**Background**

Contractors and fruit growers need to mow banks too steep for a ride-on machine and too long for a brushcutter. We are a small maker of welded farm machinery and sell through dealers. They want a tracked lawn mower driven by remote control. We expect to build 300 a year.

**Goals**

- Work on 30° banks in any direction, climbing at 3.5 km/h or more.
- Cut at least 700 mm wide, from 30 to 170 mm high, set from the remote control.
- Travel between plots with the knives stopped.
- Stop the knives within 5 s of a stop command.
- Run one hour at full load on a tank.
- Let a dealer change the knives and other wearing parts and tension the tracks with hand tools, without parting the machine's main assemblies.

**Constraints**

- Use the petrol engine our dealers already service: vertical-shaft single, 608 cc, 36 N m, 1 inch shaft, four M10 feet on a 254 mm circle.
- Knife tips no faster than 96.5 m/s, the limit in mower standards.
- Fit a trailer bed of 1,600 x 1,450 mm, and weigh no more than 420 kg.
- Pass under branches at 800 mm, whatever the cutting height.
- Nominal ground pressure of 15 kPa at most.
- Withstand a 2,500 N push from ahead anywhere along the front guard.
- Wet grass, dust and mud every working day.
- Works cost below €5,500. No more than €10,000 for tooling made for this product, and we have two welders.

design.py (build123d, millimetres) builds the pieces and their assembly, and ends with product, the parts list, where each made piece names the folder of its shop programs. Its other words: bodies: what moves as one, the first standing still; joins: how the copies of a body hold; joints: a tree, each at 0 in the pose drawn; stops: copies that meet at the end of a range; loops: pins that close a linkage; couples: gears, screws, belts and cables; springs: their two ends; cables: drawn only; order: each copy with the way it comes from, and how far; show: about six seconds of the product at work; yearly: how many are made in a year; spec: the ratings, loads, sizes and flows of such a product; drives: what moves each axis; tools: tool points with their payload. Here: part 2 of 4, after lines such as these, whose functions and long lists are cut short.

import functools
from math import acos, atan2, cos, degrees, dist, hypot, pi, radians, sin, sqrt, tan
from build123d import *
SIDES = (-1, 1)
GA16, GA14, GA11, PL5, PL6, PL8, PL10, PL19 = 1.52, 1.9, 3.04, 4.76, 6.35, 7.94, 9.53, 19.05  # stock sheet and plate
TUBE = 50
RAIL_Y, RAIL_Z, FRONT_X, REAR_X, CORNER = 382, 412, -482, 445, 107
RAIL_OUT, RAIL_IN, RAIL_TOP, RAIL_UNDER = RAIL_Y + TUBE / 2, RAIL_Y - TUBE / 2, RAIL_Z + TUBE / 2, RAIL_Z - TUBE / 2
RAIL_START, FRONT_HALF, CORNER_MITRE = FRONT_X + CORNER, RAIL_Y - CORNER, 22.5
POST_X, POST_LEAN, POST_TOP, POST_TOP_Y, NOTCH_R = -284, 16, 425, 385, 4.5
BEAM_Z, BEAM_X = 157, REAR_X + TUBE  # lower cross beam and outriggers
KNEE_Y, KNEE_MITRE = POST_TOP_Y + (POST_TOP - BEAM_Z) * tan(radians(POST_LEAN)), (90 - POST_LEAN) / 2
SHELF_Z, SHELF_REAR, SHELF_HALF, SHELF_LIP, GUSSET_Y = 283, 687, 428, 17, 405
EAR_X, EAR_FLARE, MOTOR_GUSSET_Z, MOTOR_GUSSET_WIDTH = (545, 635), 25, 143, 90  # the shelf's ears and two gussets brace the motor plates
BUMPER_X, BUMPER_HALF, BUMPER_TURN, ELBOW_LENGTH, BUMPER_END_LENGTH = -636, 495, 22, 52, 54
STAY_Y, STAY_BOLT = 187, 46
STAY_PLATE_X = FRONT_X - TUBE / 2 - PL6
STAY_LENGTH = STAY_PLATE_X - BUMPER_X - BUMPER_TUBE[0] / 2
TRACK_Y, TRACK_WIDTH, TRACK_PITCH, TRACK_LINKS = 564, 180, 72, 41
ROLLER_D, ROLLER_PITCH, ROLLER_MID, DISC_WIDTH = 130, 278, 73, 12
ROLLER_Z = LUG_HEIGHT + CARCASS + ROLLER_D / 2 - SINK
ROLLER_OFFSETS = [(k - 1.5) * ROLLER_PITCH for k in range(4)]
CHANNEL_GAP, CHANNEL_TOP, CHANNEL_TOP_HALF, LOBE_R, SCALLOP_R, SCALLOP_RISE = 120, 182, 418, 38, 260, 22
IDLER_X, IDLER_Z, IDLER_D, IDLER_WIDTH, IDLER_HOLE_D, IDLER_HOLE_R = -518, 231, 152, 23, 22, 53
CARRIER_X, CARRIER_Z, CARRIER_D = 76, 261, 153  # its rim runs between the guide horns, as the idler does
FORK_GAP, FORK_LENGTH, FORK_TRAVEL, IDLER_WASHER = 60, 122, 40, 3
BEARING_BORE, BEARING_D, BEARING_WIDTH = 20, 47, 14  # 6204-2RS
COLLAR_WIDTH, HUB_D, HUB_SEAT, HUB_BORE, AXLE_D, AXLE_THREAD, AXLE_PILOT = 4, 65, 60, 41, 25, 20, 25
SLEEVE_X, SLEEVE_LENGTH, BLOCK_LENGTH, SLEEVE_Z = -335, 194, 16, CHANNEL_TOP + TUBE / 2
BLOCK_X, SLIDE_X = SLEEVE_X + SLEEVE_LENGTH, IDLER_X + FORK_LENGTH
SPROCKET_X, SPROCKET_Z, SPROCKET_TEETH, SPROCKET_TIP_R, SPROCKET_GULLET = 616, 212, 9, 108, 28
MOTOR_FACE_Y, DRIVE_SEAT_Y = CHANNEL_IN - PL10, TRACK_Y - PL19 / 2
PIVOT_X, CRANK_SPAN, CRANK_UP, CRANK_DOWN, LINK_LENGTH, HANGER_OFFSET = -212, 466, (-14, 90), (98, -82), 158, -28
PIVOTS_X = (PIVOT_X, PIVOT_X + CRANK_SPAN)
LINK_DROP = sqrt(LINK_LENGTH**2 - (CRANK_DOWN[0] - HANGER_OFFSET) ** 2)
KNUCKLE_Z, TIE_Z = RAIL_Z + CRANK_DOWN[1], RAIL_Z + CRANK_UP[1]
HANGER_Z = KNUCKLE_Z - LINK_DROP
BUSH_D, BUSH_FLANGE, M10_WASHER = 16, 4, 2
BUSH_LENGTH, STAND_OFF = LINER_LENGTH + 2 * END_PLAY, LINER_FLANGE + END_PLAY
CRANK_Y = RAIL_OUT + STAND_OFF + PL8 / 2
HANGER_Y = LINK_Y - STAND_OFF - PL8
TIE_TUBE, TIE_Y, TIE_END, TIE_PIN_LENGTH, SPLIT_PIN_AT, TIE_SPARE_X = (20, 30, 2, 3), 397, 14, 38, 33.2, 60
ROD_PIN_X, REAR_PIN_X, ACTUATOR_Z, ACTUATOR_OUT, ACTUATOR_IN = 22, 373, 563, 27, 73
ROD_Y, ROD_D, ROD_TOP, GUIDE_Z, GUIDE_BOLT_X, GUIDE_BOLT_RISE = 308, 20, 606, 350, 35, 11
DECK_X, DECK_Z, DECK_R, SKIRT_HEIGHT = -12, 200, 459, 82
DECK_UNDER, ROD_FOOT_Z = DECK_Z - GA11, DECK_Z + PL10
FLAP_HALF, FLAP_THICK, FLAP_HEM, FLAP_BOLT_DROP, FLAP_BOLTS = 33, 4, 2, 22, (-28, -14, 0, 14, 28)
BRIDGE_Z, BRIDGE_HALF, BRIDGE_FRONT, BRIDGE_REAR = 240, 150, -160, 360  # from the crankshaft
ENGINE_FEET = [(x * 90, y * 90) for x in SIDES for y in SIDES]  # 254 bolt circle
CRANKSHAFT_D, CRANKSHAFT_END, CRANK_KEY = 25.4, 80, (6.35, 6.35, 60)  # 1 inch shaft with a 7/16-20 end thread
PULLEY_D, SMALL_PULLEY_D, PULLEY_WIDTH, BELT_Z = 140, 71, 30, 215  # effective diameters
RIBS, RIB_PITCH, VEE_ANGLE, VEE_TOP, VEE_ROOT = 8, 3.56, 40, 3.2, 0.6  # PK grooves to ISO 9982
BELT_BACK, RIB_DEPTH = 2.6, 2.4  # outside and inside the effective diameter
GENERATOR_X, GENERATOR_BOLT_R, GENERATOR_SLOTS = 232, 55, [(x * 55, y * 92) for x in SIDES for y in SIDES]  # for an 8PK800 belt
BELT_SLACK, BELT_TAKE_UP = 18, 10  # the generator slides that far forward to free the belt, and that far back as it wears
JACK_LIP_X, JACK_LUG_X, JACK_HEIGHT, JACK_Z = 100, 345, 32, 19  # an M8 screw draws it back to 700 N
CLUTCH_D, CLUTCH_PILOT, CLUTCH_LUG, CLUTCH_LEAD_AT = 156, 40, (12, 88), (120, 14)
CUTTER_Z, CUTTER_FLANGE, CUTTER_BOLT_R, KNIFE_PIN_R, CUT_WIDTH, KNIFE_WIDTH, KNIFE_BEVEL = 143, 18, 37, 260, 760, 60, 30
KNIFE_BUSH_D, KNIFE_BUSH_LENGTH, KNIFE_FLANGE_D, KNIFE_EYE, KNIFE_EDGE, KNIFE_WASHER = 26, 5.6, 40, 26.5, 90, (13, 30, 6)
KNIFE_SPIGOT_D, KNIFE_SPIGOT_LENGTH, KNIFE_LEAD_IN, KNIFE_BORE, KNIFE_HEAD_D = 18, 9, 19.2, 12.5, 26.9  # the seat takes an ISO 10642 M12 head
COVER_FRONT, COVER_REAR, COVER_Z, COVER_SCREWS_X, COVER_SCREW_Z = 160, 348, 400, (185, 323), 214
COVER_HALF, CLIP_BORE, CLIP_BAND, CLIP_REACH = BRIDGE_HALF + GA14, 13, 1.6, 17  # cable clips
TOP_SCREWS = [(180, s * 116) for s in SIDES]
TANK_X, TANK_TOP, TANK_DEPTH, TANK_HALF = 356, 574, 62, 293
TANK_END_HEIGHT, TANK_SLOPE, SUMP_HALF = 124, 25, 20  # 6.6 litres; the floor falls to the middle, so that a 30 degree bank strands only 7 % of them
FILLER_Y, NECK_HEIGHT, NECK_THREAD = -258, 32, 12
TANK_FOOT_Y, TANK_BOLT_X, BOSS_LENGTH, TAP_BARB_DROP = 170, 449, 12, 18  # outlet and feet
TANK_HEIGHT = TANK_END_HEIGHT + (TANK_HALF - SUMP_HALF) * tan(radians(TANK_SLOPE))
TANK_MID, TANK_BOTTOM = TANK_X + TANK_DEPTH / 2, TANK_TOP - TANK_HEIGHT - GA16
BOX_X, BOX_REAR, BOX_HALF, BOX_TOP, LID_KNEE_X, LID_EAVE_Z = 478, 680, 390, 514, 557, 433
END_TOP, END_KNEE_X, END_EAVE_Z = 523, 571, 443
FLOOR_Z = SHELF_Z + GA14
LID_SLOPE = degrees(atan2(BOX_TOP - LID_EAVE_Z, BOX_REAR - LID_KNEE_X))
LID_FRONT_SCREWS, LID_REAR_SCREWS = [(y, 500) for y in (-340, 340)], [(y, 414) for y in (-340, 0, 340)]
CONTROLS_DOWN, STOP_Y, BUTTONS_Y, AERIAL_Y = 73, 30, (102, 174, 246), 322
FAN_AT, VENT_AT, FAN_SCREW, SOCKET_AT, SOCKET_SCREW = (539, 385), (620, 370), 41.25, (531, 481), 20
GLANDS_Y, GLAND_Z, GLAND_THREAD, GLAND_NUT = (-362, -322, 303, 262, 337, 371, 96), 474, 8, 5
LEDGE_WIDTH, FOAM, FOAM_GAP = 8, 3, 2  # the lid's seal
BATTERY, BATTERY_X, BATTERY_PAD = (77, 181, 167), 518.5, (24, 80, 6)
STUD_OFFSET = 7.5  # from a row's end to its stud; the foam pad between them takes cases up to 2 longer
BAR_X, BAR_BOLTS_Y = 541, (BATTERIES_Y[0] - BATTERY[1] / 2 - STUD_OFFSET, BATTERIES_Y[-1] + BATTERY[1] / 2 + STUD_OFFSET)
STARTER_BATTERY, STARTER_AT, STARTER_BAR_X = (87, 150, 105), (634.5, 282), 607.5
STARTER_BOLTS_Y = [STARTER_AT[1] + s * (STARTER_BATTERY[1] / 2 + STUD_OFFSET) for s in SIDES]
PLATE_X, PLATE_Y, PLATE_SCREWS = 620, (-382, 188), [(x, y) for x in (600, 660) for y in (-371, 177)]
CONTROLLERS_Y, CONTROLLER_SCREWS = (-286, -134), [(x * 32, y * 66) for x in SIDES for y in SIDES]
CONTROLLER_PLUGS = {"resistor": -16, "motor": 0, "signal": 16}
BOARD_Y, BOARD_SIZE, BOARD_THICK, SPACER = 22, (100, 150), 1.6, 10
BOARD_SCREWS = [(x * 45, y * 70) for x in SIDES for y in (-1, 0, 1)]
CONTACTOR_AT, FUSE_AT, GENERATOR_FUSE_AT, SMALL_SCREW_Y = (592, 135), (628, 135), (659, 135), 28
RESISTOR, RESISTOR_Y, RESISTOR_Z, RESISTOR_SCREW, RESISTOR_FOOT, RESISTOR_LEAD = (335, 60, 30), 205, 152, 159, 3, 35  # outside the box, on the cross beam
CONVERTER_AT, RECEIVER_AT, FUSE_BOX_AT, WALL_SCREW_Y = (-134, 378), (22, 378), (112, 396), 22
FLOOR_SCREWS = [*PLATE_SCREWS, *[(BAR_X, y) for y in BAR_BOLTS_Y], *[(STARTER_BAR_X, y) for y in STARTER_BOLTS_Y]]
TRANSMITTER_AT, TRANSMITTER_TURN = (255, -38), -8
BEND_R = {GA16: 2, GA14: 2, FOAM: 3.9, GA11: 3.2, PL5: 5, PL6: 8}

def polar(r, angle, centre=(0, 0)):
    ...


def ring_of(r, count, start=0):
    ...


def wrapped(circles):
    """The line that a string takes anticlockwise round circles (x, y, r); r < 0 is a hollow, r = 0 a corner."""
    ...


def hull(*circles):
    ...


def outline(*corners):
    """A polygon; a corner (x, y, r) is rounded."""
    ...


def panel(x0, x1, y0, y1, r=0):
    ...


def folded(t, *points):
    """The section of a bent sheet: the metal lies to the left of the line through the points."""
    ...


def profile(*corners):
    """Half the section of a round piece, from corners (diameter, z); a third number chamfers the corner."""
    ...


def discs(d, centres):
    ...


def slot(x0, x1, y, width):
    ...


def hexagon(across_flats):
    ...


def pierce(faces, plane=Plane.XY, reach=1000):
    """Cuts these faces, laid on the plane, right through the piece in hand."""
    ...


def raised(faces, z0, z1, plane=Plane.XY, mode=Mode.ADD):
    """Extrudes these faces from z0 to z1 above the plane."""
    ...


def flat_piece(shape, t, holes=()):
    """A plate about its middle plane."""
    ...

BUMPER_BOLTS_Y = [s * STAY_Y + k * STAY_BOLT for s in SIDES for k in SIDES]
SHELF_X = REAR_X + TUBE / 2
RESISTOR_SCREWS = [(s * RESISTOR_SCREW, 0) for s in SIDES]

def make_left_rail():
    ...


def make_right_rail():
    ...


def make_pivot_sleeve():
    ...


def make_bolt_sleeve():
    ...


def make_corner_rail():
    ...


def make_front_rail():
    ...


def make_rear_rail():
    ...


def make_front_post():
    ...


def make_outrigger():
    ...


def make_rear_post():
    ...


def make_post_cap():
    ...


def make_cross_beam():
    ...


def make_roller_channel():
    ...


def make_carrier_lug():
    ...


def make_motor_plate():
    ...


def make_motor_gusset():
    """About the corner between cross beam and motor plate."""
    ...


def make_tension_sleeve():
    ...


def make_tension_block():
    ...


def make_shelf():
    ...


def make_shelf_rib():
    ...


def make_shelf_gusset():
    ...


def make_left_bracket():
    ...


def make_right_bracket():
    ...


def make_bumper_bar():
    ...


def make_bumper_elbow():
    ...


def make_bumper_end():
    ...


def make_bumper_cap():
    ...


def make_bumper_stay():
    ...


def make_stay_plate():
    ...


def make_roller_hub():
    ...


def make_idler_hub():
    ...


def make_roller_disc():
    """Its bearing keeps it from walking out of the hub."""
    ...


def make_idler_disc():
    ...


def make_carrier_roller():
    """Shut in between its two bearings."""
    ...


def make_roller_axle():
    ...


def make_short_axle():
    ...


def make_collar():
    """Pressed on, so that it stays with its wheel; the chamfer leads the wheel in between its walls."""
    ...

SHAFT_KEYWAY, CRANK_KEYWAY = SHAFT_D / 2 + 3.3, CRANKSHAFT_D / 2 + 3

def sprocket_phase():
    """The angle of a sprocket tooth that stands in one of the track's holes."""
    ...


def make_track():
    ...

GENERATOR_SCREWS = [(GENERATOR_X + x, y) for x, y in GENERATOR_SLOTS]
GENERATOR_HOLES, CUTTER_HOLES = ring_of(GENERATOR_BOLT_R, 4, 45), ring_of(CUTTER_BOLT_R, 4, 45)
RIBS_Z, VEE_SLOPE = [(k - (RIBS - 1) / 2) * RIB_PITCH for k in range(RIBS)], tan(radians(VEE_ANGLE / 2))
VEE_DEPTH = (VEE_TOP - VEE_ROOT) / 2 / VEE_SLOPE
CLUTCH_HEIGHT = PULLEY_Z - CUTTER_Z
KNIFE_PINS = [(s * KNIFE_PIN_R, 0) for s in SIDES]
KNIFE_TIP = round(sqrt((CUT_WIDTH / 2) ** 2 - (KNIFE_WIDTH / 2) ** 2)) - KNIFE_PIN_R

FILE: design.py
def make_bridge():
    foot = DECK_Z - BRIDGE_Z
    with BuildPart() as bridge:
        raised(folded(PL6, (BRIDGE_HALF, foot), (BRIDGE_HALF, 0), (-BRIDGE_HALF, 0), (-BRIDGE_HALF, foot)), BRIDGE_FRONT, BRIDGE_REAR, Plane.YZ)
        pierce(discs(60, [(0, 0)]) + discs(11, ENGINE_FEET) + discs(6, GENERATOR_SCREWS) + [Pos(GENERATOR_X, 0) * panel(-48 - BELT_SLACK, 48 + BELT_TAKE_UP, -50, 50, 8)])  # M6
        pierce(discs(6, [(x, COVER_SCREW_Z - BRIDGE_Z) for x in COVER_SCREWS_X]), Plane.XZ)  # M6
    return bridge.part


def make_bridge_end():
    """The hole takes the grommet of the clutch's lead; in the front end it airs the belt."""
    half, top = BRIDGE_HALF - PL6, BRIDGE_Z - PL6 - DECK_Z
    return flat_piece(outline((-half, 0), (half, 0), (half, top, BEND_R[PL6] + 1), (-half, top, BEND_R[PL6] + 1)), GA11, discs(12, [CLUTCH_LEAD_AT]))


def make_grommet():
    half = GA11 / 2
    with BuildPart() as grommet:
        revolve(profile((5, -half - 2), (16, -half - 2, 1), (16, -half), (12, -half), (12, half), (16, half), (16, half + 2, 1), (5, half + 2)))
    return grommet.part


def make_jack_lug():
    return flat_piece(outline((-20, 0), (20, 0), (14, JACK_HEIGHT, 6), (-14, JACK_HEIGHT, 6)), PL8, discs(9, [(0, JACK_Z)]))


def make_generator_plate():
    slots = [slot(x - BELT_TAKE_UP, x + BELT_SLACK, y, 6.6) for x, y in GENERATOR_SLOTS]
    with BuildPart() as plate:
        extrude(Plane.XZ * folded(PL5, (-80, 0), (JACK_LIP_X, 0), (JACK_LIP_X, JACK_HEIGHT)), 110, both=True)
        pierce(discs(80.3, [(0, 0)]) + discs(9, GENERATOR_HOLES) + slots)
        raised(discs(8, [(0, JACK_Z)]), JACK_LIP_X - PL5, JACK_LIP_X, Plane.YZ, Mode.SUBTRACT)  # M8
    return plate.part


def make_generator_cover():
    half, foot, middle = COVER_HALF, DECK_Z + 3 - COVER_Z, (COVER_FRONT + COVER_REAR) / 2
    louvres = [slot(middle + x - 28, middle + x + 28, -36 - 18 * k, 7) for x in (-40, 40) for k in range(7)]
    with BuildPart() as cover:
        raised(folded(GA14, (half, foot), (half, 0), (-half, 0), (-half, foot)), COVER_FRONT, COVER_REAR, Plane.YZ)
        pierce(louvres + discs(6.6, [(x, COVER_SCREW_Z - COVER_Z) for x in COVER_SCREWS_X]), Plane.XZ)
        pierce(discs(6.6, TOP_SCREWS))
    return cover.part


def make_cable_clip():
    outside = CLIP_BORE + 2 * CLIP_BAND
    with BuildPart() as clip:
        raised(panel(-6, 6, -CLIP_REACH, 7), 0, CLIP_BAND)
        raised(discs(outside, [(-CLIP_REACH, outside / 2)]), -6, 6, Plane.YZ)
        pierce(discs(CLIP_BORE, [(-CLIP_REACH, outside / 2)]), Plane.YZ)
        pierce(discs(6.4, [(0, 0)]))
    return clip.part


def vee_rim(d):
    """A PK rim of that effective diameter, from below."""
    root, half = d - 2 * VEE_DEPTH, PULLEY_WIDTH / 2
    groove = [(d, -VEE_TOP / 2), (root, -VEE_ROOT / 2), (root, VEE_ROOT / 2), (d, VEE_TOP / 2)]
    return [(d, -half, 0.5), *[(across, middle + z) for middle in RIBS_Z for across, z in groove], (d, half, 0.5)]


def crank_keyway():
    return panel(0, CRANK_KEYWAY, -CRANK_KEY[0] / 2, CRANK_KEY[0] / 2)


def make_engine_pulley():
    with BuildPart() as pulley:
        revolve(profile((CRANKSHAFT_D, -PULLEY_WIDTH / 2, 0.5), *vee_rim(PULLEY_D), (CRANKSHAFT_D, PULLEY_WIDTH / 2, 0.5)))
        pierce([crank_keyway()])
    return pulley.part


def make_belt():
    line = wrapped([(0, 0, PULLEY_D / 2), (GENERATOR_X, 0, SMALL_PULLEY_D / 2)])
    half, notch, tip = RIBS * RIB_PITCH / 2, (RIB_PITCH - VEE_TOP) / 2 / VEE_SLOPE, VEE_TOP / 2 - RIB_DEPTH * VEE_SLOPE
    ribs = [corner for z in RIBS_Z for corner in ((z - tip, -RIB_DEPTH), (z + tip, -RIB_DEPTH), (z + RIB_PITCH / 2, notch))]
    with BuildPart() as belt:
        sweep(Plane(line @ 0, x_dir=(0, 0, 1), z_dir=line % 0) * outline((half, BELT_BACK), (-half, BELT_BACK), (-half, notch), *ribs), line)
    return belt.part


def make_clutch_field():
    """The coil, and the ring that the springs press the armature on when it has no current."""
    top, half = CLUTCH_HEIGHT - 1, CLUTCH_LUG[0] / 2
    with BuildPart() as field:
        revolve(profile((40.1, top), (40.1, 40), (150, 40), (150, CUTTER_FLANGE - 0.2), (124, CUTTER_FLANGE - 0.2), (124, 15), (CLUTCH_D, 15, 1), (CLUTCH_D, top, 2)))
        raised(panel(-half, half, 76, CLUTCH_LUG[1], 2), 40, top + 2)  # torque lug with the coil's keyed plug
    return field.part


def make_clutch_rotor():
    with BuildPart() as rotor:
        revolve(profile((CRANKSHAFT_D, CLUTCH_HEIGHT, 0.5), (CRANKSHAFT_D, 8), (11.5, 8), (11.5, 0), (30, 0), (30, -6), (CLUTCH_PILOT, -6, 1), (CLUTCH_PILOT, 0), (100, 0, 1),
                        (100, CUTTER_FLANGE), (148, CUTTER_FLANGE), (148, 39.8), (40, 39.8), (40, CLUTCH_HEIGHT)))
        raised(crank_keyway(), 8, CLUTCH_HEIGHT, mode=Mode.SUBTRACT)
        raised(discs(10, CUTTER_HOLES), 0, CUTTER_FLANGE, mode=Mode.SUBTRACT)  # M10
    return rotor.part


def make_knife_carrier():
    shape = hull((KNIFE_PIN_R, 0, 32), (0, 0, 54), (-KNIFE_PIN_R, 0, 32), (0, 0, 54))
    with BuildPart() as carrier:
        add(flat_piece(shape, PL10, discs(CLUTCH_PILOT + 0.2, [(0, 0)]) + discs(11, CUTTER_HOLES)))
        with Locations(*[aim(x, y, -PL10 / 2, DOWN) for x, y in KNIFE_PINS]):
            CounterSinkHole(KNIFE_SPIGOT_D / 2, KNIFE_LEAD_IN / 2, PL10, 90)
    return carrier.part


def knife_outline():
    return hull((KNIFE_TIP, -KNIFE_WIDTH / 2, 0), (KNIFE_TIP, KNIFE_WIDTH / 2, 0), (0, 0, KNIFE_WIDTH / 2))


def make_knife():
    half, land = KNIFE_WIDTH / 2, PL5 / tan(radians(KNIFE_BEVEL))
    with BuildPart() as knife:
        raised(knife_outline(), 0, PL5)
        pierce(discs(KNIFE_EYE, [(0, 0)]))
        raised(outline((-half, 0), (land - half, PL5), (-half, PL5)), KNIFE_TIP - KNIFE_EDGE, KNIFE_TIP, Plane.YZ, Mode.SUBTRACT)
    return knife.part


def make_knife_bush():
    """Its spigot takes the knife's pull of 5.1 kN off the bolt, whose head lies sunk in the hardened flange."""
    spigot, top, bore = KNIFE_SPIGOT_D - 0.08, KNIFE_BUSH_LENGTH + KNIFE_SPIGOT_LENGTH, KNIFE_BORE
    with BuildPart() as bush:
        revolve(profile((KNIFE_HEAD_D, -BUSH_FLANGE), (KNIFE_FLANGE_D, -BUSH_FLANGE, 2), (KNIFE_FLANGE_D, 0), (KNIFE_BUSH_D, 0, 0.5), (KNIFE_BUSH_D, KNIFE_BUSH_LENGTH), (spigot, KNIFE_BUSH_LENGTH, 0.5),
                        (spigot, top, 0.5), (bore, top), (bore, (KNIFE_HEAD_D - bore) / 2 - BUSH_FLANGE)))
    return bush.part


# Engine, about the crankshaft at its mounting face

SHROUD_Z, GRILLE_Z, GRILLE_R, CLEANER_Z, OIL_AT, PUMP_AT, PUMP_BARB_Y, LOOM_PLUG_X = 188, 297, 106, 178, (112, -152), (26, 212), 161, 133
SHROUD_ROWS = [(SHROUD_Z, -297, 140, 135, 150, 55, 110), (230, -296, 139, 134, 149, 55, 110), (256, -287, 136, 129, 145, 55, 108), (272, -266, 130, 118, 136, 52, 104), (280, -232, 118, 102, 120, 46, 95)]
HOOD_ROWS = [(250, -292, -40, 92, 112, 40, 20), (272, -277, -40, 90, 110, 40, 20), (284, -246, -40, 84, 104, 36, 20), (287, -215, -40, 76, 96, 30, 20)]
CLEANER_ROWS = [(CLEANER_Z, -256, -64, -262, -160, 38), (203, -266, -55, -271, -153, 44), (235, -264, -57, -269, -153, 44), (254, -254, -62, -261, -156, 42), (264, -232, -76, -243, -166, 32)]


def plan_sections(rows):
    """Rows: z, front, rear, half width in front and behind, corner radius in front and behind."""
    return [Pos(0, 0, z) * outline((x0, -a, p), (x1, -b, q), (x1, b, q), (x0, a, p)) for z, x0, x1, a, b, p, q in rows]


def make_crankcase():
    with BuildPart() as case:
        revolve(profile((0, 0), (215, 0), (250, 30), (250, 62), (262, 62), (262, 72), (250, 72), (250, SHROUD_Z), (0, SHROUD_Z)))
        raised(discs(36, ENGINE_FEET), 0, 45)
        raised(panel(-52, 52, 78, 182, 25), -290, -100, Plane.YZ)  # cylinder
        raised([panel(x, x + 4, -82, 82) for x in range(-226, -130, 13)], 62, SHROUD_Z)  # fins
        raised(panel(-112, 72, 68, SHROUD_Z, 14), -298, -238, Plane.YZ)  # head
        raised(panel(-112, 30, 96, 196, 10), -322, -298, Plane.YZ)  # rocker cover
        raised(panel(-262, -150, -205, -100, 14), 128, CLEANER_Z)  # inlet and carburettor
        raised(discs(48, [(-175, -178)]), 92, 128)
        raised(panel(-40, 124, -176, -60, 18), 40, 76)  # starter and oil filler seats
        raised(panel(-12, 12, 92, 108, 2), 120, LOOM_PLUG_X, Plane.YZ)  # keyed plug for solenoid and ignition
        raised(discs(10, ENGINE_FEET), 0, 28, mode=Mode.SUBTRACT)
        revolve(profile((0, 0), (35.1, 0), (35.1, 59.8), (160, 59.8), (160, 140.2), (35.1, 140.2), (35.1, SHROUD_Z), (0, SHROUD_Z)), mode=Mode.SUBTRACT)
    return case.part


def make_crankshaft():
    shoulder = BELT_Z + PULLEY_WIDTH / 2 - BRIDGE_Z
    with BuildPart() as shaft:
        revolve(profile((11.11, -CRANKSHAFT_END), (CRANKSHAFT_D - 0.02, -CRANKSHAFT_END, 1), (CRANKSHAFT_D - 0.02, shoulder), (35, shoulder), (35, 60), (130, 60), (130, 140), (35, 140), (35, 205), (190, 205), (190, 255), (60, 262), (40, 290), (0, 290), (0, 36 - CRANKSHAFT_END), (11.11, 36 - CRANKSHAFT_END)))
        raised([Rot(0, 0, k * 30) * panel(55, 94, -1.5, 1.5) for k in range(12)], 250, 290)  # flywheel fan
        raised(Rot(0, 0, 90) * slot(shoulder - 4 - CRANK_KEY[2] + CRANK_KEY[0] / 2, shoulder - 4 - CRANK_KEY[0] / 2, 0, CRANK_KEY[0] - 0.02), CRANK_KEYWAY - 0.3 - CRANK_KEY[1], 20, Plane.YZ, Mode.SUBTRACT)
    return shaft.part


def make_shroud():
    with BuildPart() as shroud:
        loft(plan_sections(SHROUD_ROWS))
        loft(plan_sections(HOOD_ROWS))
        revolve(profile((0, 255), (268, 255), (250, 283), (246, 289), (2 * GRILLE_R + 12, 291), (2 * GRILLE_R + 6, GRILLE_Z), (0, GRILLE_Z)))
        revolve(profile((238, 286), (244, 286), (244, 291.5, 0.5), (238, 291.5, 0.5)))  # rim of the grille's flange
        raised([Rot(0, 0, 45 + k * 90) * panel(GRILLE_R, GRILLE_R + 14, -8, 8, 3) for k in range(4)], 286, 294)  # and its four lugs
        raised(outline((-238, -52, 6), (-140, -58, 6), (-140, 58, 6), (-238, 52, 6)), 283, GRILLE_Z, mode=Mode.SUBTRACT)  # badge recess
        for y in range(-63, 64, 18):  # louvres in the nose
            raised(outline((-304, 240), (-287, 250), (-273, 268), (-248, 279), (-248, 300), (-304, 300)), y - 5, y + 5, Plane.XZ, Mode.SUBTRACT)
        revolve(Rot(0, 0, -125) * profile((250.2, 112), (257, 112), (257, SHROUD_Z + 2), (250.2, SHROUD_Z + 2)), revolution_arc=250)  # skirt round the crankcase
        raised(discs(200, [(0, 0)]), SHROUD_Z, GRILLE_Z, mode=Mode.SUBTRACT)
        raised(panel(-8, 72, 200, 256, 4), 132, 160, Plane.XZ, Mode.SUBTRACT)  # seat of the regulator
    return shroud.part


def make_fan_grille():
    crown = lambda r: 27 - 9 * (r / GRILLE_R) ** 2
    rim = 2 * GRILLE_R
    with BuildPart() as grille:
        revolve(profile((rim - 8, 0), (rim, 0), (rim, 18, 1), (rim - 8, 18)))
        raised([Rot(0, 0, k * 7.5) * panel(GRILLE_R - 6, GRILLE_R + 1, -3, 3) for k in range(48)], 3, 14, mode=Mode.SUBTRACT)
        revolve(profile((0, 22), (42, 22), (42, 27), (0, 27)))
        revolve([profile((2 * r - 3.6, crown(r) - 4), (2 * r + 3.6, crown(r) - 4), (2 * r + 3.6, crown(r)), (2 * r - 3.6, crown(r))) for r in range(30, 100, 9)])
        spoke = Plane.XZ * outline((15, 22.5), (60, crown(60) - 3), (GRILLE_R - 2, 14.5), (GRILLE_R - 2, 18.8), (60, crown(60) + 1), (15, 27.4))
        extrude([Rot(0, 0, k * 22.5) * Pos(0, 1.3) * spoke for k in range(16)], 2.6)
    return grille.part


def make_air_cleaner():
    with BuildPart() as cleaner:
        loft([Pos(0, 0, z) * panel(*sizes) for z, *sizes in CLEANER_ROWS])
        raised(panel(-268, -53, -273, -151.5, 46), 202, 207)  # lip of the lid
        raised([slot(-196, -112, y, 5) for y in (-178, -194, -210)], 258, 266)
        raised(panel(-208, -110, 212, 240, 4), 267.5, 280, Plane.XZ, Mode.SUBTRACT)  # panel in its side
        raised(discs(30, [(-248, -174)]), 225, 262)  # knob
        raised(slot(-262, -234, -174, 7), 262, 272)
        raised(panel(-62, -42, -228, -200, 4), 186, 216)  # latch
    return cleaner.part


def make_starter():
    with BuildPart() as starter:
        raised(discs(62, [(0, -160)]), 76, 172)
        raised(discs(30, [(48, -162)]), 100, 150)
        raised(panel(0, 48, -170, -152), 110, 140)
    return starter.part


def make_regulator():
    with BuildPart() as regulator:
        raised(panel(-4, 68, 204, 252, 4), 132, 150, Plane.XZ)
        raised([panel(x, x + 4, 246, 252) for x in range(6, 60, 9)], 134, 148, Plane.XZ, Mode.SUBTRACT)
        raised(discs(9, [(2, 246), (62, 210)]), 150, 154, Plane.XZ)
    return regulator.part


def make_fuel_pump():
    ears = [polar(28, angle, PUMP_AT) for angle in (105, 285)]
    with BuildPart() as pump:
        raised(discs(46, [PUMP_AT]), 150, 168, Plane.XZ)
        raised(discs(22, [PUMP_AT]), 168, 174, Plane.XZ)
        raised(hull(*[(*p, 7) for p in ears]), 150, 154, Plane.XZ)
        raised(discs(9, ears), 154, 159, Plane.XZ)  # screw heads
        raised(discs(7, [(-PUMP_BARB_Y, PUMP_AT[1])]), PUMP_AT[0], PUMP_AT[0] + 37, Plane.YZ)  # hose barb
    return pump.part


def make_oil_tube():
    with BuildPart() as tube:
        revolve(profile((0, 76), (24, 76), (24, 225), (34, 235), (34, 246), (0, 246)))
        raised(panel(-42, 0, 162, 204, 4), -8, -5, Plane.XZ)  # bracket
        raised([Pos(-32, z) * hexagon(10) for z in (171, 194)], -5, 0, Plane.XZ)  # screw heads
    return tube.part


def make_oil_cap():
    with BuildPart() as cap:
        revolve(profile((0, 246), (48, 246), (48, 263, 2), (0, 263)))
        raised(discs(4, ring_of(24.5, 18)), 246, 260, mode=Mode.SUBTRACT)
    return cap.part


def make_muffler():
    with BuildPart() as muffler:
        raised(discs(92, [(142, 108)]), -312, -118, Plane.YZ)
        for x in range(-306, -120, 30):
            raised(discs(98, [(142, 108)]), x, x + 4, Plane.YZ)
        raised(discs(32, [(-268, 118)]), -120, -72, Plane.XZ)
        raised(discs(24, [(150, 96)]), -326, -312, Plane.YZ)
    return muffler.part


# Generator, about its mounting face

GENERATOR_Z, GENERATOR_PLUG_X = BRIDGE_Z + PL5, 80


def make_generator_case():
    with BuildPart() as case:
        revolve(profile((17.1, -4), (80, -4, 0.5), (80, 0), (132, 0, 2), (132, 45), (138, 45), (138, 75), (132, 75), (132, 112, 4), (110, 112), (104, 132, 4), (0, 132), (0, 105), (17.1, 105), (17.1, 90.2), (91, 90.2), (91, 29.8), (17.1, 29.8)))
        raised([Rot(0, 0, k * 20) * panel(60, 70, -4, 4) for k in range(18)], 82, 104, mode=Mode.SUBTRACT)
        raised(panel(-16, 16, 52, 68, 2), 64, GENERATOR_PLUG_X, Plane.YZ)  # keyed plug
        raised(discs(8, GENERATOR_HOLES), 0, 18, mode=Mode.SUBTRACT)
    return case.part


def make_generator_rotor():
    low = BELT_Z - GENERATOR_Z
    with BuildPart() as rotor:
        revolve(profile((0, low - PULLEY_WIDTH / 2), *[(d, z + low, *c) for d, z, *c in vee_rim(SMALL_PULLEY_D)], (17, low + PULLEY_WIDTH / 2), (17, 30), (90, 30), (90, 90), (17, 90), (17, 104), (0, 104)))
    return rotor.part


# Tank, about the middle of its top

TANK_HALF_LINE = [(TANK_HALF, 0), (TANK_HALF, -TANK_END_HEIGHT), (SUMP_HALF, -TANK_HEIGHT)]
TANK_LINE = TANK_HALF_LINE + [(-y, z) for y, z in TANK_HALF_LINE[::-1]]


def tank_wall(top):
    return outline((TANK_HALF, top), *[(*p, BEND_R[GA16]) for p in TANK_LINE[1:-1]], (-TANK_HALF, top))


def make_tank_front():
    """The front wall and the top."""
    x = TANK_DEPTH / 2
    with BuildPart() as front:
        extrude(Plane.XZ * folded(GA16, (x, 0), (-x, 0), (-x, -TANK_HEIGHT)), TANK_HALF, both=True)
        extrude(Plane.YZ * tank_wall(1), x + 1, both=True, mode=Mode.INTERSECT)
        raised(discs(40, [(0, FILLER_Y)]), -GA16, 0, mode=Mode.SUBTRACT)
    return front.part


def make_tank_back():
    return flat_piece(tank_wall(-GA16), GA16)


def make_tank_floor():
    """Both ends, and the floor that falls from them to the outlet."""
    x, low = TANK_DEPTH / 2, -TANK_HEIGHT - 2 * GA16
    with BuildPart() as floor:
        extrude(Plane.YZ * folded(GA16, *TANK_LINE), x, both=True)
        extrude(Plane.XZ * outline((-x, low), (x, low), (x, 0), (-x, 0, BEND_R[GA16] + GA16)), 2 * TANK_HALF, both=True, mode=Mode.INTERSECT)
        pierce(discs(9, [(0, 0)]))
    return floor.part


def make_tank_foot():
    with BuildPart() as foot:
        extrude(Plane.XZ * folded(GA11, (0, 110), (0, 0), (46, 0)), 45, both=True)
        pierce(discs(9, [(TANK_BOLT_X - TANK_X - TANK_DEPTH, 0)]))
    return foot.part


def make_filler_neck():
    with BuildPart() as neck:  # M48 x 2 for the cap
        revolve(profile((40, 0), (44, 0), (44, NECK_HEIGHT - NECK_THREAD), (48, NECK_HEIGHT - NECK_THREAD), (48, NECK_HEIGHT, 1.4), (40, NECK_HEIGHT)))
    return neck.part


def make_outlet_boss():
    with BuildPart() as boss:  # M10 x 1 for the tap
        revolve(profile((10, 0), (20, 0), (20, BOSS_LENGTH, 0.5), (10, BOSS_LENGTH)))
    return boss.part


def make_fuel_cap():
    with BuildPart() as cap:
        revolve(profile((48, -8), (66, -8, 1), (66, 0), (58, 5), (30, 7.5), (0, 8), (0, 0), (48, 0)))
        raised(discs(24, [(0, 0)]), -16, 0)  # the vent's valves
    return cap.part


def make_fuel_tap():
    with BuildPart() as tap:
        raised(discs(10, [(0, 0)]), -9, 0)
        raised(hexagon(17), 0, 7)
        raised(discs(20, [(0, 0)]), 7, 28)  # cock
        raised(discs(8, [(0, 0)]), -40, -9)  # strainer
        raised(discs(7, [(0, TAP_BARB_DROP)]), -26, 0, Plane.YZ)
        raised(panel(-3, 3, 8, 28, 2), 8, 17, Plane.XZ)
        raised(discs(5, [(0, 0)]), -40, TAP_BARB_DROP + 2, mode=Mode.SUBTRACT)
        pierce([Rot(0, 0, 90) * slot(-34, -14, 0, 4)], Plane.XZ, 5)
        raised(discs(4, [(0, TAP_BARB_DROP)]), -26, 0, Plane.YZ, Mode.SUBTRACT)
    return tap.part


# Electrics box, about the front lower edge of its tray

BOX_DEPTH, LID_TOP = BOX_REAR - BOX_X, BOX_TOP - SHELF_Z
CONTROLS_AT = polar(CONTROLS_DOWN, -LID_SLOPE, (LID_KNEE_X, BOX_TOP))
FAN_SCREWS = [(x * FAN_SCREW, z * FAN_SCREW) for x in SIDES for z in SIDES]
WALL_SCREWS = [(y + s * WALL_SCREW_Y, z) for y, z in (CONVERTER_AT, RECEIVER_AT, FUSE_BOX_AT) for s in SIDES]
UNIT_SCREWS = [(PLATE_X + x, middle + y) for middle in CONTROLLERS_Y for x, y in CONTROLLER_SCREWS] + [(x, y + s * SMALL_SCREW_Y) for x, y in (CONTACTOR_AT, FUSE_AT, GENERATOR_FUSE_AT) for s in SIDES]
SPACERS_AT = [(PLATE_X + x, BOARD_Y + y) for x, y in BOARD_SCREWS]


def on_wall(points):
    return [(y, z - SHELF_Z) for y, z in points]


def slope_plane(y, x0=0, z0=0):
    return Plane((CONTROLS_AT[0] - x0, y, CONTROLS_AT[1] - z0), x_dir=(0, 1, 0), z_dir=(sin(radians(LID_SLOPE)), 0, cos(radians(LID_SLOPE))))


def make_box_tray():
    with BuildPart() as tray:
        extrude(Plane.XZ * folded(GA14, (0, LID_TOP - 4), (0, 0), (BOX_DEPTH, 0), (BOX_DEPTH, LID_EAVE_Z - 4 - SHELF_Z)), BOX_HALF, both=True)
        raised(discs(6.6, [(x - BOX_X, y) for x, y in FLOOR_SCREWS]), -1, 3, mode=Mode.SUBTRACT)
        raised(discs(20.5, on_wall([(y, GLAND_Z) for y in GLANDS_Y])) + discs(6.4, on_wall(LID_FRONT_SCREWS)), -1, 3, Plane.YZ, Mode.SUBTRACT)  # M20 glands, M5 clinch nuts
        raised(discs(4.5, on_wall(WALL_SCREWS)) + discs(6.4, on_wall(LID_REAR_SCREWS)), BOX_DEPTH - 3, BOX_DEPTH + 1, Plane.YZ, Mode.SUBTRACT)
    return tray.part


def box_end(vent, screw_d, more=()):
    corners = [(BOX_X - 2, SHELF_Z, 0), (BOX_REAR + 3, SHELF_Z, 0), (BOX_REAR + 3, END_EAVE_Z, 3), (END_KNEE_X, END_TOP, 6), (BOX_X - 2, END_TOP, 6)]
    holes = discs(86, [vent]) + discs(screw_d, [(vent[0] + x, vent[1] + z) for x, z in FAN_SCREWS]) + list(more)
    return flat_piece(outline(*[(x - BOX_X, z - SHELF_Z, r) for x, z, r in corners]), GA11, [Pos(-BOX_X, -SHELF_Z) * hole for hole in holes])


SOCKET_SCREWS = [(SOCKET_AT[0] + s * SOCKET_SCREW, SOCKET_AT[1]) for s in SIDES]

def make_left_end():
    return box_end(FAN_AT, 4.5, [Pos(*SOCKET_AT) * panel(-14, 14, -10, 10, 2), *discs(3, SOCKET_SCREWS)])  # IEC 60320 cut-out, M3


def make_right_end():
    return box_end(VENT_AT, 5.4)  # M4 clinch nuts


def make_lid():
    eave = BOX_DEPTH + GA14
    knee = (LID_KNEE_X - BOX_X, LID_TOP)
    with BuildPart() as lid:
        section = folded(GA14, (eave, LID_REAR_SCREWS[0][1] - 10 - SHELF_Z), (eave, LID_TOP - (eave - knee[0]) * tan(radians(LID_SLOPE))), knee, (-GA14, LID_TOP), (-GA14, LID_FRONT_SCREWS[0][1] - 9 - SHELF_Z))
        extrude(Plane.XZ * section, BOX_HALF - 0.5, both=True)
        raised(discs(5.8, on_wall(LID_FRONT_SCREWS)), -3, 1, Plane.YZ, Mode.SUBTRACT)
        raised(discs(5.8, on_wall(LID_REAR_SCREWS)), BOX_DEPTH - 1, BOX_DEPTH + 3, Plane.YZ, Mode.SUBTRACT)
        raised(discs(22.3, [(y, 0) for y in (STOP_Y, *BUTTONS_Y, AERIAL_Y)]), -3, 1, slope_plane(0, BOX_X, SHELF_Z), Mode.SUBTRACT)
    return lid.part


def under_lid(gap, t):
    """A strip from wall to wall, whose top runs that far under the lid."""
    drop, slope, rear = GA14 + gap, radians(LID_SLOPE), BOX_DEPTH - GA14 - 0.5
    x, z = LID_KNEE_X - BOX_X - drop * tan(slope / 2), LID_TOP - drop
    with BuildPart() as strip:
        extrude(Plane.XZ * folded(t, (rear, z - (rear - x) * tan(slope)), (x, z), (GA14 + 0.5, z)), LEDGE_WIDTH / 2, both=True)
    return strip.part


def make_lid_ledge():
    return under_lid(FOAM_GAP, GA14)


def make_lid_seal():
    """At its free thickness; the lid squeezes it by a third."""
    return under_lid(FOAM_GAP - FOAM, FOAM)


def make_equipment_plate():
    holes = discs(6.6, PLATE_SCREWS) + discs(4, UNIT_SCREWS) + discs(3, SPACERS_AT)  # M4, M3
    return flat_piece(panel(-54, 54, *PLATE_Y, 5), PL6, [Pos(-PLATE_X, 0) * hole for hole in holes])


def hold_down(bolts, edge):
    """An angle over the batteries' upper edge, which lies that far from the line of its two studs."""
    half, back = (bolts[1] - bolts[0]) / 2, edge + 1.5 + GA11
    with BuildPart() as bar:
        extrude(Plane.XZ * folded(GA11, (back, -20), (back, GA11), (-11, GA11)), half + 9, both=True)
        pierce(discs(6.6, [(0, s * half) for s in SIDES]))
    return bar.part


def make_battery_bar():
    return hold_down(BAR_BOLTS_Y, BATTERY_X + BATTERY[0] / 2 - BAR_X)


def make_starter_bar():
    return hold_down(STARTER_BOLTS_Y, STARTER_BAR_X - STARTER_AT[0] + STARTER_BATTERY[0] / 2)


def make_control_board():
    with BuildPart() as board:
        raised(panel(-BOARD_SIZE[0] / 2, BOARD_SIZE[0] / 2, -BOARD_SIZE[1] / 2, BOARD_SIZE[1] / 2), 0, BOARD_THICK)
        pierce(discs(3.2, BOARD_SCREWS))
    return board.part


# Bought electrics

def battery(w, length, h, post_x):
    with BuildPart() as case:
        raised(panel(-w / 2, w / 2, -length / 2, length / 2, 4), 0, h)
        chamfer(case.faces().filter_by(Axis.Z).edges(), 1.5)
        raised(discs(12, [(post_x, s * (length / 2 - 18)) for s in SIDES]), h, h + 5)
    return case.part


def make_battery_pad():
    """At its free thickness; the stud sinks a quarter into it."""
    w, h, t = BATTERY_PAD
    with BuildPart() as pad:
        raised(panel(-w / 2, w / 2, -h / 2, h / 2), 0, t)
    return pad.part


def make_controller():
    with BuildPart() as case:
        raised(panel(-47, 47, -73, 73, 4), 0, 4)
        raised(panel(-47, 47, -59, 59, 4), 4, 48)
        raised([panel(x - 1.5, x + 1.5, -55, 55) for x in range(-12, 45, 8)], 48, 55)
        raised(discs(10, [(-32, y) for y in (-44, -22, 0, 22, 44)]), 48, 55)  # battery and phase studs
        raised([panel(x - 7, x + 7, 59, 69, 1) for x in CONTROLLER_PLUGS.values()], 20, 40)  # keyed plugs
        pierce(discs(4.5, CONTROLLER_SCREWS))
    return case.part


def make_brake_resistor():
    length, width, height = RESISTOR
    with BuildPart() as case:
        raised(panel(-length / 2, length / 2, -width / 2, width / 2, 3), 0, RESISTOR_FOOT)
        raised(panel(-width / 2, width / 2, 0, height, 2), 18 - length / 2, length / 2 - 18, Plane.YZ)
        raised([panel(y - 1.5, y + 1.5, height - 2, height) for y in range(-24, 25, 8)], -length / 2, length / 2, Plane.YZ, Mode.SUBTRACT)  # ribs
        pierce(discs(5.5, RESISTOR_SCREWS))
    return case.part


def footed(body, height):
    """A small unit with a flanged foot and two studs."""
    with BuildPart() as unit:
        raised(Rot(0, 0, 90) * slot(-SMALL_SCREW_Y, SMALL_SCREW_Y, 0, 14), 0, 4)
        raised(body, 0, height)
        raised(discs(8, [(0, s * 11) for s in SIDES]), height, height + 10)
        pierce(discs(4.5, [(0, s * SMALL_SCREW_Y) for s in SIDES]))
    return unit.part


def make_fuse():
    return footed(panel(-13, 13, -21, 21, 3), 22)


def wall_unit(length, height, depth):
    with BuildPart() as unit:
        raised(panel(-length / 2, length / 2, -height / 2, height / 2, 3), 0, depth)
        raised(discs(4, [(s * WALL_SCREW_Y, 0) for s in SIDES]), 0, 10, mode=Mode.SUBTRACT)
    return unit.part


def make_fan():
    with BuildPart() as fan:
        raised(panel(-46, 46, -46, 46, 5), 0, 25)
        pierce(discs(88, [(0, 0)]) + discs(4, FAN_SCREWS))
        raised(discs(36, [(0, 0)]), 0, 23)
        raised([Rot(0, 0, 45 + k * 90) * panel(15, 46, -2, 2) for k in range(4)], 0, 3)
        for k in range(7):
            extrude(Rot(0, 0, k * 360 / 7) * Pos(0, 0, 13) * Rot(35, 0, 0) * panel(12, 41, -11, 11), 0.7, both=True)
    return fan.part


def make_fan_filter():
    with BuildPart() as guard:
        raised(panel(-47, 47, -47, 47, 5), 0, 4)
        pierce(discs(4.5, FAN_SCREWS))
        raised(panel(-39, 39, -39, 39, 12), 2.5, 4, mode=Mode.SUBTRACT)
        pierce([panel(x - 1.2, x + 1.2, -36 + 5 * (abs(x) > 30), 36 - 5 * (abs(x) > 30)) for x in range(-35, 36, 5)])
    return guard.part


def make_charge_socket():
    with BuildPart() as socket:
        raised(hull((SOCKET_SCREW, 0, 6), (10, 8, 5), (-10, 8, 5), (-SOCKET_SCREW, 0, 6), (-10, -8, 5), (10, -8, 5)), 0, 3)
        raised(panel(-13.7, 13.7, -9.7, 9.7, 2), -20, 0)
        raised(panel(-15, 15, -12, 12, 4), 3, 9)  # dust flap
        raised(discs(6, [(12, 7)]), -10.5, 10.5, Plane.YZ)
        pierce(discs(3.4, [(s * SOCKET_SCREW, 0) for s in SIDES]))
    return socket.part


def panel_fitting(depth, *head):
    """A 22 mm fitting with an M22 x 1 barrel behind the panel."""
    with BuildPart() as fitting:
        revolve(profile((0, -depth), (18, -depth), (18, -14), (22, -14), (22, 0), *head))
    return fitting.part


def make_gland():
    with BuildPart() as gland:
        revolve(profile((0, -GLAND_THREAD), (20, -GLAND_THREAD), (20, 5), (23, 5), (23, 16), (17, 21), (0, 21)))
        raised(hexagon(24), 0, 4)
        raised(hexagon(24), 6, 14)
        pierce(discs(13, [(0, 0)]))
    return gland.part


def make_board_spacer():
    with BuildPart() as spacer:
        raised(hexagon(5.5), 0, SPACER)
        raised(discs(3, [(0, 0)]), -6, 0)
        raised(discs(3, [(0, 0)]), 3, SPACER, mode=Mode.SUBTRACT)
    return spacer.part


# Transmitter

DESK_Z, STICKS = 102, [(-4, s * 58) for s in SIDES]


def make_transmitter_case():
    with BuildPart() as handle:  # two grips that rise from the back, and the bar between them
        raised(outline((48, 90), (68, 90), (70, 108, 14), (92, 140, 16), (0, 160, 200), (-80, 158), (-80, 142), (0, 143, 190), (66, 129, 6), (50, 110, 12)), -110, 110, Plane.XZ)
        raised(panel(-72, 96, -106, 106, 26), 80, 190, mode=Mode.INTERSECT)
        raised(panel(-62, 130, -84, 84, 16), 80, 190, mode=Mode.SUBTRACT)
        pierce(discs(26, [(x, 133 - x / 12) for x in (-30, -10, 10)]), Plane.XZ)  # finger rests
    with BuildPart() as case:
        loft([Pos(0, 0, z) * panel(-x, x, -y, y, 16) for z, x, y in ((0, 58, 92), (80, 66, 101))], ruled=True)
        raised(panel(-73, 73, -108, 108, 20), 80, DESK_Z + 3)
        raised(panel(-62, 47, -98, 98, 12), DESK_Z - 2, DESK_Z + 3, mode=Mode.SUBTRACT)
        add(handle.part)
        raised(panel(-22, 22, 0, 38), 86, 110, Plane.XZ, Mode.SUBTRACT)  # charging recess
        raised(discs(20, [(-42, 30)]), DESK_Z - 2, DESK_Z + 20)  # stop button
    return case.part


def make_transmitter_desk():
    with BuildPart() as desk:
        raised(panel(-61.5, 46.5, -97.5, 97.5, 12), DESK_Z - 2, DESK_Z + 1)
        pierce(discs(21, [(-42, 30)]))
        raised(discs(48, STICKS), DESK_Z, DESK_Z + 6)
        raised(discs(34, STICKS), DESK_Z + 3, DESK_Z + 6, mode=Mode.SUBTRACT)
        raised(discs(6, STICKS), DESK_Z, DESK_Z + 20)
        raised(discs(12, STICKS), DESK_Z + 20, DESK_Z + 42)
        switches = [(34, y) for y in (-30, -10, 10, 30)] + [(-42, -30), (-42, -60), (-42, 62)]
        raised(discs(10, switches), DESK_Z, DESK_Z + 5)
        raised(discs(4, switches[:4]), DESK_Z, DESK_Z + 17)
    return desk.part


# Standard parts

HEX = {6: (10, 4), 8: (13, 5.3), 10: (16, 6.4), 11.11: (15.9, 7.1), 12: (18, 7.5), 16: (24, 10), 20: (30, 12.5)}  # across flats, head
NUT = {6: (5.2, 7), 8: (6.8, 9.2), 10: (8.4, 11.4), 12: (10.8, 14.4), 16: (14.8, 19.6), 20: (18, 24)}  # metal, with insert
WASHER = {6: (6.4, 12, 1.6), 8: (8.4, 16, 1.6), 10: (10.5, 20, M10_WASHER), 20: (21, 37, 3)}


@functools.cache
def hex_bolt(d, length):
    with BuildPart() as bolt:
        raised(hexagon(HEX[d][0]), 0, HEX[d][1])
        raised(discs(d, [(0, 0)]), -length, 0)
    return bolt.part


@functools.cache
def round_screw(d, length, head_d, head_h, top_d, key):
    with BuildPart() as screw:
        revolve(profile((0, -length), (d, -length), (d, 0), (head_d, 0), (head_d, head_h * 0.3), (top_d, head_h), (0, head_h)))
        raised(hexagon(key), head_h * 0.45, head_h, mode=Mode.SUBTRACT)
    return screw.part


def cap_screw(d, length):
    head, key = {4: (7, 3), 5: (8.5, 4), 6: (10, 5)}[d]
    return round_screw(d, length, head, d, head, key)


def button_screw(d, length):
    head, key = {3: (5.7, 2), 4: (7.6, 2.5), 5: (9.5, 3), 6: (10.5, 4), 10: (17.5, 6)}[d]
    return round_screw(d, length, head, 0.55 * d, 1.2 * key + 0.5, key)


def sunk_screw(d, length, head_d, key):
    """Its top lies on z = 0."""
    with BuildPart() as screw:
        revolve(profile((0, -length), (d, -length), (d, (d - head_d) / 2), (head_d, 0), (0, 0)))
        raised(hexagon(key), -0.36 * d, 0, mode=Mode.SUBTRACT)
    return screw.part


@functools.cache
def nut(d, across_flats, height, insert=0):
    with BuildPart() as body:
        raised(hexagon(across_flats), 0, height)
        if insert:
            raised(discs(across_flats * 0.9, [(0, 0)]), height, insert)
        pierce(discs(d, [(0, 0)]))
    return body.part


def stud(d, length):
    with BuildPart() as rod:
        raised(discs(d, [(0, 0)]), -length, 0)
    return rod.part


def lock_nut(d):
    return nut(d, HEX[d][0], *NUT[d])


@functools.cache
def ring(bore, outside, height):
    with BuildPart() as body:
        revolve(profile((bore, 0), (outside, 0), (outside, height), (bore, height)))
    return body.part


def washer(d):
    return ring(*WASHER[d])


@functools.cache
def clinch_nut(d, shank, body, height):
    with BuildPart() as clinch:
        revolve(profile((d, -0.9), (shank, -0.9), (shank, 0), (body, 0), (body, height), (d, height)))
    return clinch.part


# Places; in each list the left side comes first

UP, DOWN, FORE, AFT = (0, 0, 1), (0, 0, -1), (-1, 0, 0), (1, 0, 0)


def aim(x, y, z, way, across=None):
    """The piece's Z points that way."""
    return Location(Plane((x, y, z), x_dir=across or ((0, 1, 0) if abs(way[0]) > 0.9 else (1, 0, 0)), z_dir=way))


def sideways(s, x, y, z, way=1):
    """On side s; the piece's Z points outward, or inward with way = -1."""
    return aim(x, s * y, z, (0, s * way, 0))


def upright(x, y, z, turn=0):
    """A plate that stands lengthwise."""
    return Pos(x, y, z) * Rot(90, 0, 0) * Rot(0, 0, turn)


def athwart(x, y, z):
    """A plate that stands across."""
    return aim(x, y, z, AFT)


def heading(x, y, z, angle):
    return Pos(x, y, z) * Rot(0, 0, angle)


def swept(s, count):
    """Where the bumper goes on after that many elbows."""
    place = heading(BUMPER_X, s * BUMPER_HALF, RAIL_Z, s * 90) * Rot(180 * (s > 0), 0, 0) * Rot(0, 0, BUMPER_TURN)
    for _ in range(count):
        place = place * heading(ELBOW_LENGTH, 0, 0, BUMPER_TURN)
    return place


def leaning(s):
    way = (0, -s * sin(radians(POST_LEAN)), cos(radians(POST_LEAN)))
    return aim(POST_X, s * KNEE_Y, BEAM_Z, (s, 0, 0), way)


def actuator(s):
    return Pos(REAR_PIN_X, s * TIE_Y, ACTUATOR_Z) * Rot(180 * (s > 0), 0, 0)


def ends(wheels, inset, way=1):
    """At both ends of each wheel, that far inside its walls."""
    return [aim(x, y + e * (gap / 2 - inset), z, (0, e * way, 0)) for x, y, z, gap in wheels for e in SIDES]


ROLLERS = [(ROLLER_MID + x, s * TRACK_Y, ROLLER_Z, CHANNEL_GAP) for s in SIDES for x in ROLLER_OFFSETS]
IDLERS = [(IDLER_X, s * TRACK_Y, IDLER_Z, FORK_GAP) for s in SIDES]
CARRIERS = [(CARRIER_X, s * TRACK_Y, CARRIER_Z, FORK_GAP) for s in SIDES]
WHEELS = ROLLERS + IDLERS + CARRIERS
AXLE_ENDS = ends(ROLLERS, -PL5) + ends(IDLERS, -PL6 - IDLER_WASHER) + ends(CARRIERS, -PL6)
CORNERS = [(s, x) for s in SIDES for x in PIVOTS_X]
GUIDE_BOLTS = [(s, k * GUIDE_BOLT_X, RAIL_Z + GUIDE_BOLT_RISE) for s in SIDES for k in SIDES]
BOLT_SLEEVES = [sideways(s, x, RAIL_OUT, z, -1) for s, x, z in GUIDE_BOLTS] + [athwart(FRONT_X - TUBE / 2, y, RAIL_Z) for y in BUMPER_BOLTS_Y] + [aim(TANK_BOLT_X, s * TANK_FOOT_Y, RAIL_TOP, DOWN) for s in SIDES]
MOTORS = [aim(SPROCKET_X, s * MOTOR_FACE_Y, SPROCKET_Z, (0, s, 0)) for s in SIDES]
SHAFTS = [place * Rot(0, 0, -s * sprocket_phase()) for s, place in zip(SIDES, MOTORS)]
GUIDES = [heading(0, s * ROD_Y, 0, 180 * (s < 0)) for s in SIDES]
ENGINE, GENERATOR, CUTTER = Pos(DECK_X, 0, BRIDGE_Z), Pos(DECK_X + GENERATOR_X, 0, GENERATOR_Z), Pos(DECK_X, 0, CUTTER_Z)
KNIVES = [CUTTER * Rot(0, 0, a) * Pos(KNIFE_PIN_R, 0, -PL10) for a in (0, 180)]
FLAPS = [heading(DECK_X, 0, DECK_UNDER - FLAP_BOLT_DROP, a) for a in (0, 180)]
FLAP_FIXINGS = [place * Rot(0, 0, a) * Rot(0, 90, 0) for place in FLAPS for a in FLAP_BOLTS]
LINK_ANGLE = degrees(atan2(LINK_DROP, CRANK_DOWN[0] - HANGER_OFFSET))
KNUCKLES = [sideways(s, x + CRANK_DOWN[0], CRANK_Y + PL8 / 2, KNUCKLE_Z) for s, x in CORNERS]
HANGS = [sideways(s, x + HANGER_OFFSET, HANGER_Y + PL8 / 2 + BUSH_LENGTH, HANGER_Z) for s, x in CORNERS]
PIVOTS = [sideways(s, x, RAIL_OUT + BUSH_LENGTH, RAIL_Z) for s, x in CORNERS]
TIE_PINS = [sideways(s, x + CRANK_UP[0], CRANK_Y + PL8 / 2, TIE_Z, -1) for s, x in CORNERS]
TIE_GRIP, KNUCKLE_GRIP = CRANK_Y + PL8 / 2 - TIE_Y + TIE_TUBE[0] / 2, PL8 + BUSH_LENGTH
ROD_PIN_HALF, REAR_PIN_HALF = TIE_TUBE[0] / 2 + PL5, 12
ACTUATOR_PINS = [(s, x, half) for s in SIDES for x, half in ((ROD_PIN_X, ROD_PIN_HALF), (REAR_PIN_X, REAR_PIN_HALF))]
TANK, BOX = Pos(TANK_MID, 0, TANK_TOP), Pos(BOX_X, 0, SHELF_Z)
OUTLET = aim(TANK_MID, 0, TANK_BOTTOM, DOWN, (0, 1, 0))
BRIDGE_ENDS = [athwart(DECK_X + x, 0, DECK_Z) for x in (BRIDGE_FRONT + 6, BRIDGE_REAR - 6)]
RESISTORS = [athwart(BEAM_X + TUBE / 2, s * RESISTOR_Y, RESISTOR_Z) for s in SIDES]
TOP_FIXINGS = [aim(DECK_X + x, y, COVER_Z - GA14, DOWN, (0, 1, 0)) for x, y in TOP_SCREWS]
BOX_OUT = BOX_HALF + GA11
BATTERY_PADS = [aim(x, y - s * STUD_OFFSET, FLOOR_Z + height / 2, (0, s, 0)) for x, bolts, height in ((BAR_X, BAR_BOLTS_Y, BATTERY[2]), (STARTER_BAR_X, STARTER_BOLTS_Y, STARTER_BATTERY[2])) for s, y in zip(SIDES, bolts)]
TRANSMITTER = heading(*TRANSMITTER_AT, COVER_Z, TRANSMITTER_TURN)
LEDGES = [BOX * Pos(0, s * (BOX_HALF - LEDGE_WIDTH / 2), 0) for s in SIDES]
VENTS = [sideways(s, x, BOX_OUT, z) for s, (x, z) in zip(SIDES, (FAN_AT, VENT_AT))]
COVER_FIXINGS = [[sideways(s, DECK_X + x, COVER_HALF, COVER_SCREW_Z) for x in COVER_SCREWS_X] for s in SIDES]
TAP_BARB, PUMP_BARB = (TANK_MID, -12, TANK_BOTTOM - BOSS_LENGTH - TAP_BARB_DROP), (DECK_X + PUMP_AT[0] + 24, -PUMP_BARB_Y, BRIDGE_Z + PUMP_AT[1])


def moved(places, z=0, flip=False):
    return [place * Pos(0, 0, z) * Rot(180 * flip, 0, 0) for place in places]


def spread(places, points, z=0, flip=False):
    return moved([place * Pos(x, y) for place in places for x, y in points], z, flip)


def copies(piece, places):
    return [piece.moved(place) for place in places]


if __name__ == "__main__":
    assembly = Compound(children=[
        Pos(RAIL_START, -RAIL_Y, RAIL_Z) * make_left_rail(),  # Left rail-1
        Pos(RAIL_START, RAIL_Y, RAIL_Z) * Rot(180, 0, 0) * make_right_rail(),  # Right rail-1
        *copies(make_pivot_sleeve(), [sideways(s, x, RAIL_OUT, RAIL_Z, -1) for s, x in CORNERS]),  # Pivot sleeve
        *copies(make_bolt_sleeve(), BOLT_SLEEVES),  # Bolt sleeve
        *copies(make_corner_rail(), [heading(FRONT_X, -FRONT_HALF, RAIL_Z, -45), heading(RAIL_START, RAIL_Y, RAIL_Z, 225)]),  # Corner rail
        heading(FRONT_X, FRONT_HALF, RAIL_Z, -90) * make_front_rail(),  # Front rail-1
        heading(REAR_X, -RAIL_IN, RAIL_Z, 90) * make_rear_rail(),  # Rear rail-1
        *copies(make_front_post(), [leaning(s) for s in SIDES]),  # Front post
        *copies(make_outrigger(), [aim(POST_X, s * KNEE_Y, BEAM_Z, (s, 0, 0), (0, s, 0)) for s in SIDES]),  # Outrigger
        *copies(make_rear_post(), [aim(REAR_X, s * RAIL_Y, BEAM_Z - TUBE / 2, AFT, UP) for s in SIDES]),  # Rear post
        *copies(make_post_cap(), [Pos(REAR_X, s * RAIL_Y, RAIL_TOP - GA11 / 2) for s in SIDES]),  # Post cap
        heading(BEAM_X, -MOTOR_FACE_Y, BEAM_Z, 90) * make_cross_beam(),  # Cross beam-1
        *copies(make_roller_channel(), [Pos(ROLLER_MID, s * TRACK_Y, ROLLER_Z) for s in SIDES]),  # Roller channel
        *copies(make_carrier_lug(), [upright(x, y + e * (gap + PL6) / 2, z) for x, y, z, gap in CARRIERS for e in SIDES]),  # Carrier lug
        *copies(make_motor_plate(), [upright(SPROCKET_X, s * (MOTOR_FACE_Y + PL10 / 2), SPROCKET_Z) for s in SIDES]),  # Motor plate
        *copies(make_motor_gusset(), [aim(BEAM_X + TUBE / 2, s * MOTOR_FACE_Y, MOTOR_GUSSET_Z, (0, 0, -s)) for s in SIDES]),  # Motor gusset
        *copies(make_tension_sleeve(), [Pos(SLEEVE_X, s * TRACK_Y, SLEEVE_Z) for s in SIDES]),  # Tension sleeve
        *copies(make_tension_block(), [Pos(BLOCK_X, s * TRACK_Y, SLEEVE_Z) for s in SIDES]),  # Tension block
        Pos(SHELF_X, 0, SHELF_Z) * make_shelf(),  # Shelf-1
        upright(BEAM_X, 0, BEAM_Z) * make_shelf_rib(),  # Shelf rib-1
        *copies(make_shelf_gusset(), [upright(BEAM_X, s * GUSSET_Y, BEAM_Z) for s in SIDES]),  # Shelf gusset
        Pos(REAR_PIN_X, -TIE_Y, ACTUATOR_Z) * make_left_bracket(),  # Left bracket-1
        Pos(REAR_PIN_X, TIE_Y, ACTUATOR_Z) * make_right_bracket(),  # Right bracket-1
        *copies(clinch_nut(6, 8.7, 11, 4), [aim(x, y, SHELF_Z - GA11, DOWN) for x, y in FLOOR_SCREWS]),  # Shelf nut

        heading(BUMPER_X, BUMPER_HALF, RAIL_Z, -90) * make_bumper_bar(),  # Bumper bar-1
        *copies(make_bumper_elbow(), [swept(s, k) for s in SIDES for k in (0, 1)]),  # Bumper elbow
        *copies(make_bumper_end(), [swept(s, 2) for s in SIDES]),  # Bumper end
        *copies(make_bumper_cap(), [swept(s, 2) * athwart(BUMPER_END_LENGTH + GA14 / 2, 0, 0) for s in SIDES]),  # Bumper cap
        *copies(make_bumper_stay(), [Pos(STAY_PLATE_X - STAY_LENGTH, s * STAY_Y, RAIL_Z) for s in SIDES]),  # Bumper stay
        *copies(make_stay_plate(), [athwart(STAY_PLATE_X + PL6 / 2, s * STAY_Y, RAIL_Z) for s in SIDES]),  # Stay plate
        *copies(hex_bolt(8, 70), [aim(STAY_PLATE_X, y, RAIL_Z, FORE) for y in BUMPER_BOLTS_Y]),  # Bumper bolt
        *copies(washer(8), [athwart(FRONT_X + TUBE / 2, y, RAIL_Z) for y in BUMPER_BOLTS_Y]),  # Bumper washer
        *copies(lock_nut(8), [athwart(FRONT_X + TUBE / 2 + WASHER[8][2], y, RAIL_Z) for y in BUMPER_BOLTS_Y]),  # Bumper nut

        *copies(make_track(), [upright(0, s * TRACK_Y, 0) for s in SIDES]),  # Track
        *copies(make_roller_hub(), [upright(*w[:3]) for w in ROLLERS]),  # Roller hub
        *copies(make_roller_disc(), ends(ROLLERS, COLLAR_WIDTH + DISC_WIDTH)),  # Roller disc
        *copies(make_roller_axle(), [upright(*w[:3]) for w in ROLLERS]),  # Roller axle
        *copies(make_idler_hub(), [upright(*w[:3]) for w in IDLERS]),  # Idler hub
        *copies(make_idler_disc(), [upright(*w[:3]) for w in IDLERS]),  # Idler disc
        *copies(make_carrier_roller(), [upright(*w[:3]) for w in CARRIERS]),  # Carrier roller
        *copies(make_short_axle(), [upright(*w[:3]) for w in IDLERS + CARRIERS]),  # Short axle
        *copies(ring(BEARING_BORE, 28.6, BEARING_WIDTH), ends(WHEELS, COLLAR_WIDTH + BEARING_WIDTH)),  # Inner ring
        *copies(ring(29.2, BEARING_D, BEARING_WIDTH), ends(WHEELS, COLLAR_WIDTH + BEARING_WIDTH)),  # Outer ring
        *copies(make_collar(), ends(WHEELS, COLLAR_WIDTH)),  # Collar
        *copies(ring(11, 34, IDLER_WASHER), ends(IDLERS, -PL6)),  # Idler washer
        *copies(washer(10), AXLE_ENDS),  # Axle washer
        *copies(hex_bolt(10, 25), moved(AXLE_ENDS, M10_WASHER)),  # Axle bolt
